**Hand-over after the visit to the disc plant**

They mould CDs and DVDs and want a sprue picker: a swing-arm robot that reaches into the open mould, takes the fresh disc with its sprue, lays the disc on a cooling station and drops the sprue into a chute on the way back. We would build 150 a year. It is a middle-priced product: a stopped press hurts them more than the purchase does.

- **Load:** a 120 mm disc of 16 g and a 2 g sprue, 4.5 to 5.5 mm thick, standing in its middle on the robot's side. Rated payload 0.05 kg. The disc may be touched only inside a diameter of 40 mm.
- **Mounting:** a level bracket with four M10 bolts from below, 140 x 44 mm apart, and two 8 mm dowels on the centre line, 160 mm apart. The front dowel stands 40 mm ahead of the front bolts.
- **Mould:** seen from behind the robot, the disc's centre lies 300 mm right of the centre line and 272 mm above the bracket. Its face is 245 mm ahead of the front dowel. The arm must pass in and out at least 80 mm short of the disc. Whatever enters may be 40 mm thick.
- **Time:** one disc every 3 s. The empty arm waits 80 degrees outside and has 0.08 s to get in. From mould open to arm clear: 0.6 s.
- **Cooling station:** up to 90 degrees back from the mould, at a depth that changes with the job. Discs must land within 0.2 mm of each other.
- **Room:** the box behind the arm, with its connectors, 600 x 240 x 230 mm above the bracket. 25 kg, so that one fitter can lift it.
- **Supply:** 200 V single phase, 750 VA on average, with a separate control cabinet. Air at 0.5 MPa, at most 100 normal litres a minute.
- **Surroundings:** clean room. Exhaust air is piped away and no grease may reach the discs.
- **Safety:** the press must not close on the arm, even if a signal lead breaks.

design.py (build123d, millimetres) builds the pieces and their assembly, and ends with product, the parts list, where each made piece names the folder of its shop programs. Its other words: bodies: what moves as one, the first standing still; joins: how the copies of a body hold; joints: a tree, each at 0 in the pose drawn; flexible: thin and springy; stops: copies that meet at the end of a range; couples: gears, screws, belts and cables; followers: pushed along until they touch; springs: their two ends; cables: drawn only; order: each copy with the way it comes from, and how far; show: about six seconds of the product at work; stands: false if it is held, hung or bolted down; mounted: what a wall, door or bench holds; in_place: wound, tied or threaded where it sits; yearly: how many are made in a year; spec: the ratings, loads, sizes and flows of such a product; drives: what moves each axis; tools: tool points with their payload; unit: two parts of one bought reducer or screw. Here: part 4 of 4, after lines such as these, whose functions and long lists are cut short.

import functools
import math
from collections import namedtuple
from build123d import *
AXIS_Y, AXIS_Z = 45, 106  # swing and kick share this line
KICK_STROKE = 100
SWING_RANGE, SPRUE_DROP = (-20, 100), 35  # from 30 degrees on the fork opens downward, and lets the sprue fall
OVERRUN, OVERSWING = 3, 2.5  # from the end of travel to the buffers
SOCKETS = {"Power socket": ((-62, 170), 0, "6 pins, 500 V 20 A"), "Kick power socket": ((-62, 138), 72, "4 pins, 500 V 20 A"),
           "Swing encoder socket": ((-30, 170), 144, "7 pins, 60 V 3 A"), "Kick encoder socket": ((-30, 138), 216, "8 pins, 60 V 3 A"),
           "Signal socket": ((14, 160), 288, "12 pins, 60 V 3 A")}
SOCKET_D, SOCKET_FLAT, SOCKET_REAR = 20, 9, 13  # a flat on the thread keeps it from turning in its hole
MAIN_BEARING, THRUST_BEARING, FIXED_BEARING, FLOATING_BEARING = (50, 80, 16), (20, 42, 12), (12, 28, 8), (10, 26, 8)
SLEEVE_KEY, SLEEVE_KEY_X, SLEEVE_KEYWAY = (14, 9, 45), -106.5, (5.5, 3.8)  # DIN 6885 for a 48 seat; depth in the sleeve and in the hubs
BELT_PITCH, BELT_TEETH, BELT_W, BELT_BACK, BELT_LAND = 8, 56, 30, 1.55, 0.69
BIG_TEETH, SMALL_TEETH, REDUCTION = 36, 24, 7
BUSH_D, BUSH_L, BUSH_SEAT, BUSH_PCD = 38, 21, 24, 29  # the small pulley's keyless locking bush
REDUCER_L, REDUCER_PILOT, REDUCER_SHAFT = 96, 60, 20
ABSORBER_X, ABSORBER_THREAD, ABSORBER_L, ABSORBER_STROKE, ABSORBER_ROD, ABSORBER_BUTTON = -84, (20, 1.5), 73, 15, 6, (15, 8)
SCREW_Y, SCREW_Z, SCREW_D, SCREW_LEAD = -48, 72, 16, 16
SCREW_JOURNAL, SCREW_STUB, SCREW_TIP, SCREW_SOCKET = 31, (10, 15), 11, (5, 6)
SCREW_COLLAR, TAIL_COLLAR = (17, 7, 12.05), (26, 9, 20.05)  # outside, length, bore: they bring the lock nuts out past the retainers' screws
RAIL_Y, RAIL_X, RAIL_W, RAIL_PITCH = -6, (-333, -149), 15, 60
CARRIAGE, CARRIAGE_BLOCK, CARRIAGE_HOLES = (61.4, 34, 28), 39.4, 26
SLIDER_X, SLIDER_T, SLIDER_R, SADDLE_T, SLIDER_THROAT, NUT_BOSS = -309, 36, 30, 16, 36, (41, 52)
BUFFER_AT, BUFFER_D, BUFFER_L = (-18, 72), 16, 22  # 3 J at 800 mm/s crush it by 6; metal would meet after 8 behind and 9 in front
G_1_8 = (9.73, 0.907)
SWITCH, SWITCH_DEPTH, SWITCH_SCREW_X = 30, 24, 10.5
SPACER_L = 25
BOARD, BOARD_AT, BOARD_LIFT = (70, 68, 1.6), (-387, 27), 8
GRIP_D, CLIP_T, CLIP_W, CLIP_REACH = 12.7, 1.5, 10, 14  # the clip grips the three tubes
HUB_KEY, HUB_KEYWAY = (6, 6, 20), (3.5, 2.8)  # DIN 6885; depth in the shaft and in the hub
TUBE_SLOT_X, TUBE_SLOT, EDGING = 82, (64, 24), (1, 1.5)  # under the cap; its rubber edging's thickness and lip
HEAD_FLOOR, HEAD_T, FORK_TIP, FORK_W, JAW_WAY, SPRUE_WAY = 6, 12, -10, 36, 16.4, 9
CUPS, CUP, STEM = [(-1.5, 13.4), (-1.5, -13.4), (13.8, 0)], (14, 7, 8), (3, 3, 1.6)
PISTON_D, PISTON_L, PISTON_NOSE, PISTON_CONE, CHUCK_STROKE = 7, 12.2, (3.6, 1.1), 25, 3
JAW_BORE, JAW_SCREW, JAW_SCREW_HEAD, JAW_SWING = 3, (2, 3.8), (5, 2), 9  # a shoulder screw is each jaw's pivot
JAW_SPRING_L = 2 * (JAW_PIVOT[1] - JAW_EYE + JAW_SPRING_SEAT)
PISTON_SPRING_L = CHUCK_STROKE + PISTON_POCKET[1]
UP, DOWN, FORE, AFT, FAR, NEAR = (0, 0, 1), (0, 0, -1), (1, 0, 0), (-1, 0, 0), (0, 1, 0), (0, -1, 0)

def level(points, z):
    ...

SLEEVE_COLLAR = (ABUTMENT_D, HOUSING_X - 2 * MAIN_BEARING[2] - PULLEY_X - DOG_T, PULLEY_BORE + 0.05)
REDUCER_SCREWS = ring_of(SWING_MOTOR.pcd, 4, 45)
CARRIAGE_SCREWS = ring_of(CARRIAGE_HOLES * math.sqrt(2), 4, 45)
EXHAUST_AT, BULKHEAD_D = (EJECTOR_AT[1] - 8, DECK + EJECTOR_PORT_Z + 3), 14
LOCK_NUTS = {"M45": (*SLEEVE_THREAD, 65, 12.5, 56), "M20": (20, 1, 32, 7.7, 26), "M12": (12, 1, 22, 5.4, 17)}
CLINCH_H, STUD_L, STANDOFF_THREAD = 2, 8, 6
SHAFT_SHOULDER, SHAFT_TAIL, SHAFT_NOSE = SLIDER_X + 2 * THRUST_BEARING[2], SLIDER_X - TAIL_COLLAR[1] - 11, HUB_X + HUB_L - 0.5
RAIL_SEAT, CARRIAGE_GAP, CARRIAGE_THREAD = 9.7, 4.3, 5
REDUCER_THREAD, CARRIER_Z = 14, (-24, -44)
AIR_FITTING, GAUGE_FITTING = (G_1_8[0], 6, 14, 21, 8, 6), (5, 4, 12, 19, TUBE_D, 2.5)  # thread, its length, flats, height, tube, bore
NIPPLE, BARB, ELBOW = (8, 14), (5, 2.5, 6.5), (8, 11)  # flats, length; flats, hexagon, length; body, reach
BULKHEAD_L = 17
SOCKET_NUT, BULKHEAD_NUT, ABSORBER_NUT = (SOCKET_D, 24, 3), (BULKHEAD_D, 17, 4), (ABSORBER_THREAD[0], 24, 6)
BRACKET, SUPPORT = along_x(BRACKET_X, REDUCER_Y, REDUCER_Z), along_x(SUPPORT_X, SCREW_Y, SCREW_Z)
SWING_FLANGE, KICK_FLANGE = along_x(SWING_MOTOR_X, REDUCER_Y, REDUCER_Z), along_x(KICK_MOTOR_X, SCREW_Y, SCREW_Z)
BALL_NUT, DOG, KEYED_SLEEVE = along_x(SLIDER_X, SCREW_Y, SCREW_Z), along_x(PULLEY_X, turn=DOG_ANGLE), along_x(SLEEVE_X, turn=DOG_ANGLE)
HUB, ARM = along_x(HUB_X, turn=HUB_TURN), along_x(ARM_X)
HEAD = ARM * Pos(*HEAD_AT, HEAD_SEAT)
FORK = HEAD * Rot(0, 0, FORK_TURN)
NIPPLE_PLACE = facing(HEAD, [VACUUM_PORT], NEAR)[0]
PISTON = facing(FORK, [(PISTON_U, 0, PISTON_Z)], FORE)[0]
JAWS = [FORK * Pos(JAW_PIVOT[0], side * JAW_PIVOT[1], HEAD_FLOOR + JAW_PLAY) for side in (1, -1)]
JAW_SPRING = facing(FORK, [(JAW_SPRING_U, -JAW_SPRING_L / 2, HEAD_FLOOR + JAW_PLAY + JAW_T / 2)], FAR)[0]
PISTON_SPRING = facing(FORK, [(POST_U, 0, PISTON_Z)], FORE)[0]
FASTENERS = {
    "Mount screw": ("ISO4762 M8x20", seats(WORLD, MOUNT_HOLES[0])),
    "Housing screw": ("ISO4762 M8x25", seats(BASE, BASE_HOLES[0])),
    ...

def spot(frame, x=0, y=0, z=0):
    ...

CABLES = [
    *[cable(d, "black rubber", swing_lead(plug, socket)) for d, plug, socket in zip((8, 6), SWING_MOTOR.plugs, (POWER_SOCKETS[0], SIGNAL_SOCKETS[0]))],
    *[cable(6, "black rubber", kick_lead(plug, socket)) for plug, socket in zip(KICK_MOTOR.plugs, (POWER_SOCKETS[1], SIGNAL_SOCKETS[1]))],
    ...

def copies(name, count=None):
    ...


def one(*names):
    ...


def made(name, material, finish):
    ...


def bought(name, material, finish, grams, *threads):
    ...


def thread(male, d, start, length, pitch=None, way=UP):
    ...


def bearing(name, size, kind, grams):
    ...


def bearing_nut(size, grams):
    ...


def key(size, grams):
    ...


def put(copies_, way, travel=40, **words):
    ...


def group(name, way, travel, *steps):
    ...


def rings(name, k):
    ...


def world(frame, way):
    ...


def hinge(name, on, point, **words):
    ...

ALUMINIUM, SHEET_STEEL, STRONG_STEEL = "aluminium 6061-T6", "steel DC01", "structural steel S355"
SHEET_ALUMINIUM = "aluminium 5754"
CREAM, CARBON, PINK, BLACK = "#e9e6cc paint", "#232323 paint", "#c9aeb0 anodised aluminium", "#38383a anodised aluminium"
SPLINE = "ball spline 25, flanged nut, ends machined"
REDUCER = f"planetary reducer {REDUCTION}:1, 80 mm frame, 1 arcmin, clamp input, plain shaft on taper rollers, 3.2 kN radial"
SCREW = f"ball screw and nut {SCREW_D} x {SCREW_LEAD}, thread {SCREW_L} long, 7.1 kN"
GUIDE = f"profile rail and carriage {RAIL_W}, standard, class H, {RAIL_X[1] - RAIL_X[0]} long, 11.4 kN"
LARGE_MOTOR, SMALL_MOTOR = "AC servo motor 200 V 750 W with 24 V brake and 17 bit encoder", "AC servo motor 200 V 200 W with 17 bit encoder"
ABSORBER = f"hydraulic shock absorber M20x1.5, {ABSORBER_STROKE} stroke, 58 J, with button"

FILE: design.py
SHAFT_LINE, TOOL_POINT = (0, AXIS_Y, AXIS_Z), spot(HEAD, z=HEAD_T + CUP[2])
ALONG_FORK = world(FORK, FORE)
IN_VIEW = ("Cover screw", "Front plate screw", "Seal cap screw", "Rim screw", "Cap screw", "Head screw", "Cylinder screw", "Gallery plug")

product = {
    "name": "Swing take-out robot for optical discs",
    "yearly": 150,
    "pieces": {
        **dict(made(name, ALUMINIUM, "#c9cbcd anodised aluminium") for name in (
            "Base plate", "Mount block", "Reducer bracket", "Slider", "Screw support", "Motor plate", "Manifold")),
        **dict([*[made(f"{end} post", ALUMINIUM, "aluminium") for end in ("Front", "Rear")], made("Bearing housing", ALUMINIUM, BLACK), made("Seal cap", ALUMINIUM, "#858480 anodised aluminium")]),
        **dict(made(name, "steel C45", "blackened steel") for name in ("Main retainer", "Thrust retainer", "Screw retainer", "Swing dog")),
        **dict(made(name, SHEET_ALUMINIUM, CREAM) for name in ("Cover", "Rear plate")),
        **dict([made("Front plate", STRONG_STEEL, CREAM), made("Belt guide", STRONG_STEEL, "zinc steel"), made("Kick flag", SHEET_STEEL, "zinc steel"),
                made("Tube carrier", SHEET_STEEL, "black paint")]),
        **dict(made(name, "stainless steel 420", "stainless steel") for name in ("Upper jaw", "Lower jaw", "Piston")),
        **dict(made(name, "stainless steel 304", "stainless steel") for name in ("Jaw spring", "Piston spring")),
        **dict([made("Sleeve", "steel C45", "bright steel"), made("Switch panel", SHEET_STEEL, "black paint"), made("Terminal board", "FR4", "#1d6b3c plastic"),
                made("Hub", "steel C45", "nickel"), made("Hub clamp", ALUMINIUM, BLACK),
                made("Root insert", "aluminium 7075-T6", "aluminium"), made("Arm", ALUMINIUM, CARBON), made("Arm lid", ALUMINIUM, CARBON), made("Cap", "PA12", "#e8321f paint"),
                made("Head", ALUMINIUM, "#8d8672 anodised aluminium"), made("Tube clamp", ALUMINIUM, PINK), made("Chuck cylinder", ALUMINIUM, PINK)]),
        **{name: {"bought": size, **({"finish": "stainless steel"} if name in IN_VIEW else {})} for name, (size, _) in FASTENERS.items()},
        "Reducer washer": {"bought": "ISO7089 M6"},
        "Jack nut": {"bought": "ISO4032 M5"},
        "Cap nut": {"bought": "CLINCH M3"},
        "Clinch nut": {"bought": "CLINCH M4"},
        "Piston ring": {"bought": "ORING 5.2x1"},
        "Floating bearing outer": {"bought": "BEARING 6000"},
        "Floating bearing inner": {"bought": "BEARING 6000"},
        **bearing("Main bearing", MAIN_BEARING, "sealed angular contact ball bearing 7010, 30 degrees, matched back to back, light preload,", 255),
        **bearing("Thrust bearing", THRUST_BEARING, "sealed angular contact ball bearing 7004, matched face to face,", 68),
        **bearing("Fixed bearing", FIXED_BEARING, "sealed angular contact ball bearing 7001, matched face to face,", 21),
        "Sleeve nut": bearing_nut("M45", 140),
        "Tail nut": bearing_nut("M20", 23),
        "Screw nut": bearing_nut("M12", 9),
        **{name: bought(f"ground bearing spacer ring {size[2]:.0f} x {size[0]} x {size[1]:g}", "steel", "ground steel", grams)
           for name, size, grams in (("Sleeve collar", SLEEVE_COLLAR, 75), ("Tail collar", TAIL_COLLAR, 15), ("Screw collar", SCREW_COLLAR, 6))},
        "Circlip": bought("shaft circlip DIN 471 10 x 1, groove 9.6 x 1.1", "spring steel", "blackened steel", 0.4),
        "Sleeve key": key(SLEEVE_KEY, 41),
        "Hub key": key(HUB_KEY, 5.3),
        "Front oil seal": bought("four-lobed lip seal for ball spline 25, 40 x 7, nbr", "rubber", "black rubber", 12),
        "Rear oil seal": bought("four-lobed lip seal for ball spline 25, 35 x 7, nbr", "rubber", "black rubber", 7),
        "Spline shaft": bought(SPLINE, "bearing steel", "ground steel", 1280, thread(True, THRUST_BEARING[0], (0, 0, SHAFT_TAIL), SLIDER_X + 1 - SHAFT_TAIL, LOCK_NUTS["M20"][1])),
        "Spline nut": bought(SPLINE, "bearing steel", "ground steel", 500),
        "Ball screw": bought(SCREW, "bearing steel", "bright steel", 335, thread(True, FIXED_BEARING[0], (0, 0, -SCREW_JOURNAL), 13, LOCK_NUTS["M12"][1])),
        "Ball nut": bought(SCREW, "bearing steel", "grey steel", 228),
        "Rail": bought(GUIDE, "bearing steel", "ground steel", 265),
        "Carriage": bought(GUIDE, "bearing steel", "ground steel", 180, *[thread(False, 4, point, -CARRIAGE_THREAD) for point in level(CARRIAGE_SCREWS, CARRIAGE[2])]),
        "Swing motor": bought(LARGE_MOTOR, "aluminium", "black paint", 2400),
        "Swing rotor": bought(LARGE_MOTOR, "steel", "bright steel", 700),
        "Kick motor": bought(SMALL_MOTOR, "aluminium", "black paint", 690),
        "Kick rotor": bought(SMALL_MOTOR, "steel", "bright steel", 210),
        "Reducer housing": bought(REDUCER, "steel", "grey paint", 1650, *[thread(False, 6, point, -REDUCER_THREAD) for point in level(REDUCER_SCREWS, 0)],
                                  *[thread(False, 6, point, REDUCER_THREAD) for point in level(REDUCER_SCREWS, -REDUCER_L)]),
        "Reducer output": bought(REDUCER, "steel", "bright steel", 500),
        "Reducer input": bought(REDUCER, "steel", "bright steel", 150),
        "Coupling": bought("disc coupling 32 x 30, clamp hubs, bores 14 and 10, 4 N m", "aluminium", "aluminium", 50),
        "Large pulley": bought(f"timing pulley 8M, {BIG_TEETH} teeth, 30 mm belt, hard-anodised aluminium, bore 48 H7, keyway 14 P9", "aluminium", BLACK, 375),
        "Small pulley": bought(f"timing pulley 8M, {SMALL_TEETH} teeth, 30 mm belt, steel, one flange, bored for a 20 x 38 bush", "steel", "blackened steel", 460),
        "Locking bush": bought(f"keyless taper locking bush {REDUCER_SHAFT} x {BUSH_D}, slit clamp rings, 150 N m", "steel", "bright steel", 145),
        "Belt": {**bought(f"high-torque timing belt round-tooth 8 mm, carbon cords, 2.3 kN working pull, 30 wide, endless, {BELT_TEETH * BELT_PITCH} long, {BELT_TEETH} teeth",
                          "rubber", "black rubber", 64), "flexible": True},
        "Shock absorber": bought(ABSORBER, "steel", "nickel", 130, thread(True, ABSORBER_THREAD[0], (0, 0, 0), 6 - ABSORBER_L)),
        "Absorber rod": bought(ABSORBER, "steel", "bright steel", 17),
        "Absorber nut": bought("hex lock nut M20x1.5, 24 across flats, 6 high", "steel", "zinc steel", 9, thread(False, ABSORBER_THREAD[0], (0, 0, 0), ABSORBER_NUT[2])),
        "Kick buffer": bought(f"urethane bumper {BUFFER_D} x {BUFFER_L}, Shore A 90, M4 stud", "TPU", "#d9a441 plastic", 7, thread(True, 4, (0, 0, 0), -STUD_L)),
        "Proximity sensor": bought("flat inductive proximity sensor 24 V, 3-wire, 2.5 mm", "PBT", "#d8c030 plastic", 6),
        **{name: bought(f"{ways} solenoid valve, normally shut, 24 V 1 W, 10 mm, manifold mount with gasket", "aluminium", "light grey plastic", 35)
           for name, ways in (("Valve", "3/2"), ("Release valve", "2/2"))},
        "Ejector": bought("two-stage vacuum ejector, 1.2 mm nozzle, draws 60 l/min, -90 kPa, uses 58 l/min, 6 mm push-in ports", "PBT", "light grey plastic", 45),
        "Vacuum filter": bought("vacuum filter 20 x 40, 6 mm push-in ports", "PC", "light grey plastic", 18),
        "Pressure switch": bought("digital pressure switch 24 V, 30 x 30, -1 to 10 bar", "PBT", "#77756e plastic", 43,
                                  *[thread(False, 3, (side * SWITCH_SCREW_X, 0, 0), 6, way=FAR) for side in (-1, 1)]),
        "Air fitting": bought("one-touch tube connector G1/8, 8 mm tube", "brass", "nickel", 16, thread(True, G_1_8[0], (0, 0, 0), -AIR_FITTING[1])),
        "Gauge fitting": bought("one-touch tube connector M5, 6 mm tube", "brass", "nickel", 11, thread(True, 5, (0, 0, 0), -GAUGE_FITTING[1])),
        "Exhaust union": bought("push-in bulkhead union M14x1, 6 mm tube", "brass", "nickel", 22, thread(True, BULKHEAD_D, (0, 0, 0), -BULKHEAD_L, 1)),
        "Union nut": bought("hex lock nut M14x1, 17 across flats, 4 high", "brass", "nickel", 3, thread(False, BULKHEAD_D, (0, 0, 0), BULKHEAD_NUT[2], 1)),
        "Vacuum nipple": bought("miniature hose nipple M5, 6 mm tube", "brass", "nickel", 4, thread(True, 5, (0, 0, 0), -3.5)),
        "Release elbow": bought("miniature banjo hose elbow M5, 6 mm tube", "brass", "nickel", 5, thread(True, 5, (0, 0, 0), -3.5)),
        "Chuck barb": bought("miniature hose barb M3, 6 mm tube", "brass", "nickel", 0.7, thread(True, 3, (0, 0, 0), -3)),
        "Jaw screw": bought("precision shoulder screw 3 x 5, M2", "stainless steel", "stainless steel", 0.6, thread(True, JAW_SCREW[0], (0, 0, 0), -JAW_SCREW[1])),
        "Suction cup": bought("oval suction cup 14 x 7, silicone, push-on, oval bore", "silicone", "#b5dde3 plastic", 0.4),
        "Slider clip": bought(f"P-clip {GRIP_D} mm, nylon, M4", "PA6", "natural white nylon", 1.5),
        "Edge grommet": bought(f"oval edge grommet {TUBE_SLOT[0]} x {TUBE_SLOT[1]}, for a 1.3 wall", "rubber", "black rubber", 1.6),
        "Cable saddle": bought("cable saddle 7 x 4.5, nylon, M3", "PA6", "natural white nylon", 0.3),
        **{name: {**bought("cable tie 3.6 x 140, nylon, 180 N", "pa66", "black plastic", 0.4), "flexible": True} for name in ("Cable tie", "Carrier tie")},
        "Cover spacer": bought("hexagon standoff M4 x 25, female-female, 7 across flats, brass", "brass", "nickel", 6.5, thread(False, 4, (0, 0, 0), SPACER_L)),
        "Board standoff": bought("male-female hexagon standoff M3 x 8 + 6, 5.5 across flats, brass", "brass", "brass", 1.8,
                                 thread(True, 3, (0, 0, 0), -STANDOFF_THREAD), thread(False, 3, (0, 0, BOARD_LIFT), -STANDOFF_THREAD)),
        **{name: bought(f"keyed connector JST XH, {pins} pins, 3 A, header and plug", "PA6", "natural white nylon", round(0.25 * pins, 1))
           for name, pins in (("Sensor header", 3), ("Valve header", 2), ("Trunk header", 12))},
        **{name: bought(f"keyed circular panel socket M20 with flat, {insert}, key at {angle} degrees", "zinc", "nickel", 28, thread(True, SOCKET_D, (0, 0, 0), -SOCKET_REAR, 1.5))
           for name, (_, angle, insert) in SOCKETS.items()},
        "Socket nut": bought("socket back nut M20x1.5", "brass", "nickel", 5.3, thread(False, SOCKET_D, (0, 0, 0), SOCKET_NUT[2], 1.5)),
        "Earth washer": bought("serrated lock washer DIN 6798 A 4.3", "spring steel", "zinc steel", 0.1),
        "Earth terminal": bought("insulated earth lug M4, 1.5 mm2", "copper", "tin", 0.6),
    },
    "bodies": {
        "base": one("Base plate"),
        # The ties sit on the tubes' loop, which the slider pushes to and fro and the arm twists
        "slider": [*one("Slider", "Carriage", "Thrust retainer", "Kick flag", "Ball nut", "Tube carrier", "Carrier tie", "Slider clip", "Clip screw"), *copies("Thrust bearing outer", 2), *copies("Cable tie", 3),
                   *[copy for name in ("Carriage screw", "Thrust retainer screw", "Flag screw", "Ball nut screw", "Carrier screw") for copy in copies(name)]],
        "arm": [*one("Spline shaft", "Tail collar", "Tail nut", "Hub key", "Hub", "Hub clamp", "Root insert", "Arm", "Arm lid", "Lid dowel", "Edge grommet", "Cap", "Head", "Tube clamp", "Vacuum nipple",
                     "Release elbow", "Chuck cylinder", "Chuck barb", "Piston spring", "Jaw spring"), *copies("Thrust bearing inner", 2), *copies("Suction cup", 3), *copies("Jaw screw", 2), *copies("Cap nut", 3),
                *[copy for name in ("Clamp screw", "Rim screw", "Arm dowel", "Arm bolt", "Cap screw", "Head screw", "Head dowel", "Cylinder screw", "Gallery plug") for copy in copies(name)]],
        "sleeve": [*one("Sleeve", "Spline nut", "Seal cap", "Front oil seal", "Rear oil seal", "Sleeve key", "Sleeve collar", "Swing dog", "Large pulley", "Belt guide", "Sleeve nut"),
                   *copies("Main bearing inner", 2), *copies("Spline nut screw"), *copies("Seal cap screw")],
        "reducer output": one("Reducer output", "Small pulley", "Locking bush"),
        "swing rotor": one("Swing rotor", "Reducer input"),
        "kick screw": [*one("Ball screw", "Floating bearing inner", "Circlip", "Screw collar", "Screw nut", "Coupling", "Kick rotor"), *copies("Fixed bearing inner", 2)],
        "piston": one("Piston", "Piston ring"),
        "upper jaw": one("Upper jaw"),
        "lower jaw": one("Lower jaw"),
    },
    # Bearings are drawn at their nominal sizes; their seats are k5 and H7. Clinch nuts are swaged into their sheets
    "joins": [
        *[[dowel_, "Base plate-1", "press"] for dowel_ in copies("Base dowel") + copies("Motor plate dowel")],
        *[[nut, f"{plate} plate-1", "press"] for nut, plate in zip(copies("Clinch nut", 4), ("Front", "Front", "Rear", "Rear"))],
        *[[copy, "Terminal board-1", "solder"] for copy in (*copies("Sensor header", 7), *copies("Valve header", 3), "Trunk header-1")],
        *[[nut, "Arm-1", "press"] for nut in copies("Cap nut", 3)],
        *[[dowel_, "Head-1", "press"] for dowel_ in copies("Head dowel")],
        *[[cup, "Head-1", "snap"] for cup in copies("Suction cup", 3)],
        *[[*one(a, b), kind] for a, b, kind in (
            ("Front oil seal", "Seal cap", "press"), ("Rear oil seal", "Sleeve", "press"), ("Floating bearing inner", "Ball screw", "press"), ("Circlip", "Ball screw", "snap"),
            ("Reducer input", "Swing rotor", "clamp"), ("Coupling", "Kick rotor", "clamp"), ("Coupling", "Ball screw", "clamp"), ("Hub", "Spline shaft", "clamp"),
            ("Locking bush", "Reducer output", "clamp"), ("Locking bush", "Small pulley", "clamp"), ("Carrier tie", "Tube carrier", "tie"),
            ("Arm dowel", "Hub", "press"), ("Root insert", "Arm", "glue"), ("Root insert", "Arm lid", "glue"), ("Arm lid", "Arm", "glue"), ("Lid dowel", "Arm", "press"),
            ("Edge grommet", "Arm", "snap"))],
    ],
    "joints": [
        {"name": "kick", "type": "slide", "on": "base", "moves": "slider", "at": list(SHAFT_LINE), "axis": list(FORE), "range": [0, KICK_STROKE]},
        {**hinge("arm", "slider", SHAFT_LINE, range=list(SWING_RANGE)), "name": "swing"},
        hinge("sleeve", "base", SHAFT_LINE),
        hinge("reducer output", "base", spot(BRACKET)),
        hinge("swing rotor", "base", spot(SWING_FLANGE)),
        hinge("kick screw", "base", spot(SUPPORT)),
        {"name": "chuck", "type": "slide", "on": "arm", "moves": "piston", "at": list(spot(PISTON)), "axis": list(-ALONG_FORK), "range": [0, CHUCK_STROKE]},
        # The cone turns each jaw by 8 degrees; pinched by hand they would go on until their fingers meet
        hinge("upper jaw", "arm", spot(JAWS[0]), range=[0, JAW_SWING]),
        hinge("lower jaw", "arm", spot(JAWS[1]), range=[-JAW_SWING, 0]),
    ],
    "stops": [{"joint": joint, "at": at, "between": [moving, stop]} for joint, moving, ends, stops in (
        ("kick", "Slider-1", (-OVERRUN, KICK_STROKE + OVERRUN), copies("Kick buffer", 2)),
        ("swing", "Swing dog-1", (SWING_RANGE[0] - OVERSWING, SWING_RANGE[1] + OVERSWING), copies("Absorber rod", 2)),
        ("chuck", "Piston-1", (0, CHUCK_STROKE), one("Chuck cylinder", "Head"))) for at, stop in zip(ends, stops)],
    "couples": [
        # The ball spline is no gear: its nut turns the shaft and lets it slide
        {"follows": "sleeve", "drive": "swing", "ratio": 1, "between": one("Spline nut", "Spline shaft"), "unit": True},
        {"follows": "reducer output", "drive": "sleeve", "between": one("Small pulley", "Large pulley"), "belt": "Belt-1", "ratio": BIG_TEETH / SMALL_TEETH},
        {"follows": "swing rotor", "drive": "reducer output", "ratio": REDUCTION, "between": one("Reducer input", "Reducer output"), "unit": True},
        {"follows": "kick screw", "drive": "kick", "ratio": -360 / SCREW_LEAD, "between": one("Ball screw", "Ball nut"), "unit": True},
    ],
    "followers": [{"joint": "upper jaw", "between": one("Upper jaw", "Piston"), "toward": -1}, {"joint": "lower jaw", "between": one("Lower jaw", "Piston"), "toward": 1}],
    "springs": [
        {"copy": "Jaw spring-1", "from": ["lower jaw", list(spot(JAW_SPRING))], "to": ["upper jaw", list(spot(JAW_SPRING, z=JAW_SPRING_L))]},
        {"copy": "Piston spring-1", "from": ["arm", list(spot(PISTON_SPRING))], "to": ["piston", list(spot(PISTON_SPRING, z=PISTON_SPRING_L))]},
    ],
    "drives": [
        {"joint": "swing", "by": one("Swing motor", "Swing rotor"), "rated": 23, "peak": 80, "speed": 2000, "brake": True},  # 2.39 and 8.5 N m, 10.5 to 1
        {"joint": "kick", "by": one("Kick motor", "Kick rotor"), "rated": 225, "peak": 600, "speed": 800, "brake": False},  # 0.637 and 2.2 N m, 16 mm lead
        {"joint": "chuck", "by": one("Chuck cylinder", "Piston"), "rated": 19, "peak": 19, "speed": 150, "brake": False},  # 5 bar on 7 mm, of which springs and seal take 12 N
    ],
    # The empty arm enters at full speed. The cups hold 7 N sideways, so the controller keeps load times acceleration under 4.7 N: 260 m/s2 with a disc and its sprue.
    "tools": [{"on": "Head-1", "at": list(TOOL_POINT), "payload_kg": 0.05}],
    "cables": CABLES,
    "order": [
        {"put": one("Base plate")},
        put(copies("Base dowel")[2:6], UP),
        put(one("Rail", "Carriage"), UP),
        put(copies("Rail screw")[1:], UP),
        put(one("Rail screw"), UP, aside={"Carriage-1": [RAIL_PITCH, 0, 0]}),
        put([*copies("Cable saddle", 3), *copies("Proximity sensor", 5)[2:]], UP),
        put([*copies("Saddle screw"), *copies("Sensor screw")[4:]], UP),

        *group("spindle", UP, 60,
               {"put": one("Bearing housing")},
               put(rings("Main bearing", 1), FORE), put(rings("Main bearing", 2), FORE),
               put(one("Main retainer"), FORE), put(copies("Main retainer screw"), FORE),
               put(copies("Proximity sensor", 2), AFT), put(copies("Sensor screw")[:4], AFT),
               put(one("Sleeve"), FORE, 140), put(one("Rear oil seal"), AFT), put(one("Sleeve collar"), AFT, 90), put(one("Sleeve key"), world(DOG, FORE), 10),
               put(one("Swing dog"), AFT, 80), put(one("Large pulley"), AFT, 60), put(one("Belt"), AFT, 60), put(one("Belt guide"), AFT), put(one("Sleeve nut"), AFT)),
        put(copies("Housing screw"), DOWN),
        put(one("Reducer bracket"), UP), put(copies("Foot screw")[:3], DOWN), put(["Kick buffer-2"], AFT),
        *group("slider", UP, 100,
               {"put": one("Slider")},
               put(rings("Thrust bearing", 2), AFT), put(rings("Thrust bearing", 1), AFT),
               put(one("Thrust retainer"), AFT), put(copies("Thrust retainer screw"), AFT),
               put(one("Kick flag"), FORE), put(copies("Flag screw"), FORE)),
        put(copies("Carriage screw"), UP),
        put(one("Tube carrier"), FAR), put(copies("Carrier screw") + one("Slider clip"), FAR), put(copies("Clip screw"), FAR),
        put(one("Ball screw", "Ball nut"), AFT, 200), put(copies("Ball nut screw"), AFT),
        put(rings("Floating bearing", 1), FORE), put(one("Circlip"), FORE),
        *group("support", AFT, 60,
               {"put": one("Screw support")},
               put(rings("Fixed bearing", 2), AFT), put(rings("Fixed bearing", 1), AFT),
               put(one("Screw retainer"), AFT), put(copies("Support retainer screw"), AFT), put(one("Kick buffer"), FORE)),
        put(copies("Base dowel")[6:] + copies("Foot screw")[3:5], DOWN),
        put(one("Screw collar"), AFT), put(one("Screw nut"), AFT), put(one("Coupling"), AFT),
        put(copies("Motor plate dowel"), UP), put(one("Motor plate"), UP, 80), put(copies("Motor plate screw"), DOWN),
        put(one("Reducer housing", "Reducer output", "Reducer input"), AFT, 60),
        put(copies("Reducer washer", 4), FORE), put(copies("Reducer screw"), FORE),
        put(one("Small pulley"), FORE), put(one("Locking bush"), FORE),  # the pulley slides into the belt's loop, its plain end first
        *group("jack", FAR, 30, {"put": one("Jack screw")}, put(one("Jack nut"), NEAR)),
        *[put([f"Shock absorber-{k}", f"Absorber rod-{k}"], NEAR, 60) for k in (1, 2)], put(copies("Absorber nut", 2), NEAR, 50),
        put(one("Swing motor", "Swing rotor"), AFT), put(copies("Swing motor screw"), AFT),
        put(one("Kick motor", "Kick rotor"), AFT), put(copies("Kick motor screw"), AFT),
        put(one("Spline shaft", "Spline nut"), FORE, 340), put(copies("Spline nut screw"), FORE), put(one("Tail collar"), AFT, 25), put(one("Tail nut"), AFT, 15),
        *group("seal cap", FORE, 70, {"put": one("Seal cap")}, put(one("Front oil seal"), AFT)),
        put(copies("Seal cap screw"), FORE),
        put(one("Manifold", "Ejector", "Vacuum filter") + copies("Board standoff", 4), UP), put(copies("Manifold screw") + copies("Ear screw"), UP),
        put(copies("Valve", 2) + one("Release valve", "Gauge fitting"), UP), put(copies("Valve screw"), UP),
        *group("switches", UP, 90,
               {"put": one("Switch panel")}, put(copies("Pressure switch", 2) + one("Cover spacer"), FAR), put([*copies("Switch screw"), "Panel screw-3"], NEAR)),
        put(copies("Panel screw")[:2], UP),
        *group("board", UP, 30, {"put": one("Terminal board")}, put([*copies("Sensor header", 7), *copies("Valve header", 3), "Trunk header-1"], UP)),
        put(copies("Board screw"), UP),
        put(copies("Rear post", 2), UP), put(copies("Foot screw")[6:], DOWN),
        *group("rear", AFT, 60,
               {"put": one("Rear plate")}, put(["Clinch nut-3"], FAR), put(["Clinch nut-4"], FORE),
               put(one(*SOCKETS, "Exhaust union"), AFT), put([*copies("Socket nut", 5), "Union nut-1"], FORE),
               *[put([copy], FORE) for copy in ("Earth washer-1", *copies("Earth terminal", 2), "Earth screw-1")]),
        *[put([copy], UP) for copy in ("Earth washer-2", "Earth terminal-3", "Base earth screw-1")],
        put(copies("Rear plate screw") + copies("Air fitting", 2), AFT),
        put(one("Front post"), UP), put(["Foot screw-6"], DOWN),
        *group("front", FORE, 70, {"put": one("Front plate")}, put(["Clinch nut-1"], DOWN), put(["Clinch nut-2"], FAR)),
        put(copies("Front plate screw"), FORE),
        put(one("Hub key"), world(HUB, NEAR)),
        *group("hub", FORE, 40, {"put": one("Hub")}, put(one("Arm dowel"), FORE)),
        put(one("Hub clamp"), world(HUB, FAR)), put(copies("Clamp screw"), world(HUB, NEAR)),
        *[put([copy], world(place, UP)) for copy, place in zip(copies("Rim screw"), FASTENERS["Rim screw"][1])],
        *group("arm", FORE, 40,
               {"put": one("Arm")}, put(copies("Cap nut", 3) + one("Lid dowel"), AFT), put(one("Root insert"), AFT), put(one("Arm lid"), AFT), put(one("Edge grommet"), FORE),
               *group("head", FORE, 30,
                      {"put": one("Head")}, put(copies("Head dowel"), AFT), put(copies("Gallery plug"), -ALONG_FORK), put(one("Vacuum nipple"), DOWN), put(one("Release elbow"), AFT),
                      *group("jaws", FORE, 20, {"put": one("Upper jaw")}, put(one("Jaw spring"), world(FORK, NEAR)), put(one("Lower jaw"), world(FORK, NEAR))),
                      put(copies("Jaw screw", 2), FORE),
                      *group("cylinder", ALONG_FORK, 40,
                             {"put": one("Chuck cylinder")}, put(one("Chuck barb"), ALONG_FORK),
                             *group("piston", -ALONG_FORK, 20, {"put": one("Piston")}, put(one("Piston ring"), ALONG_FORK), put(one("Piston spring"), -ALONG_FORK))),
                      put(copies("Cylinder screw"), AFT), put(copies("Suction cup", 3), FORE)),
               put(one("Tube clamp"), FORE), put(copies("Head screw"), AFT)),
        put(copies("Arm bolt"), FORE), put(one("Cap"), FORE), put(copies("Cap screw"), FORE),
        {"put": copies("Cable tie", 3) + one("Carrier tie"), "in_place": "tied"},
        put(one("Cover"), UP, 200),
        put(copies("Cover screw")[:4], NEAR), put(copies("Cover screw")[4:7], FAR), put(copies("Cover screw")[7:], UP),
        put(copies("Base dowel")[:2], DOWN), put(one("Mount block"), DOWN), put(copies("Mount screw"), DOWN),
    ],
    "show": [
        {"move": {"swing": 80}, "seconds": 1},  # into the open mould
        {"move": {"kick": KICK_STROKE}, "seconds": 0.8},
        {"move": {"chuck": CHUCK_STROKE}, "seconds": 0.4},  # the cups take the disc, the chuck its sprue
        {"move": {"kick": 0}, "seconds": 0.8},
        {"move": {"swing": SWING_RANGE[0]}, "seconds": 1.1},
        {"move": {"kick": 40}, "seconds": 0.4},  # the disc goes to the stacker
        {"move": {"kick": 0, "swing": SPRUE_DROP}, "seconds": 0.7},
        {"move": {"chuck": 0}, "seconds": 0.4},  # the sprue falls out of the fork
        {"move": {"swing": 0}, "seconds": 0.5},
    ],
    "stands": False,
    "mounted": one("Mount block"),
    "spec": {
        "grams": 25000, "volts": 200, "watts": 750,
        "flows": [{"of": "air", "bar": 1, "in": list(spot(FORK, *cup, HEAD_T + STEM[1] + 1)), "out": list(spot(NIPPLE_PLACE, z=NIPPLE[1] - 3)), "bore": 1} for cup in CUPS],
        "mates": [["Mount block-1", "M10"], ["Air fitting-1", "G1/8"]],
    },
}
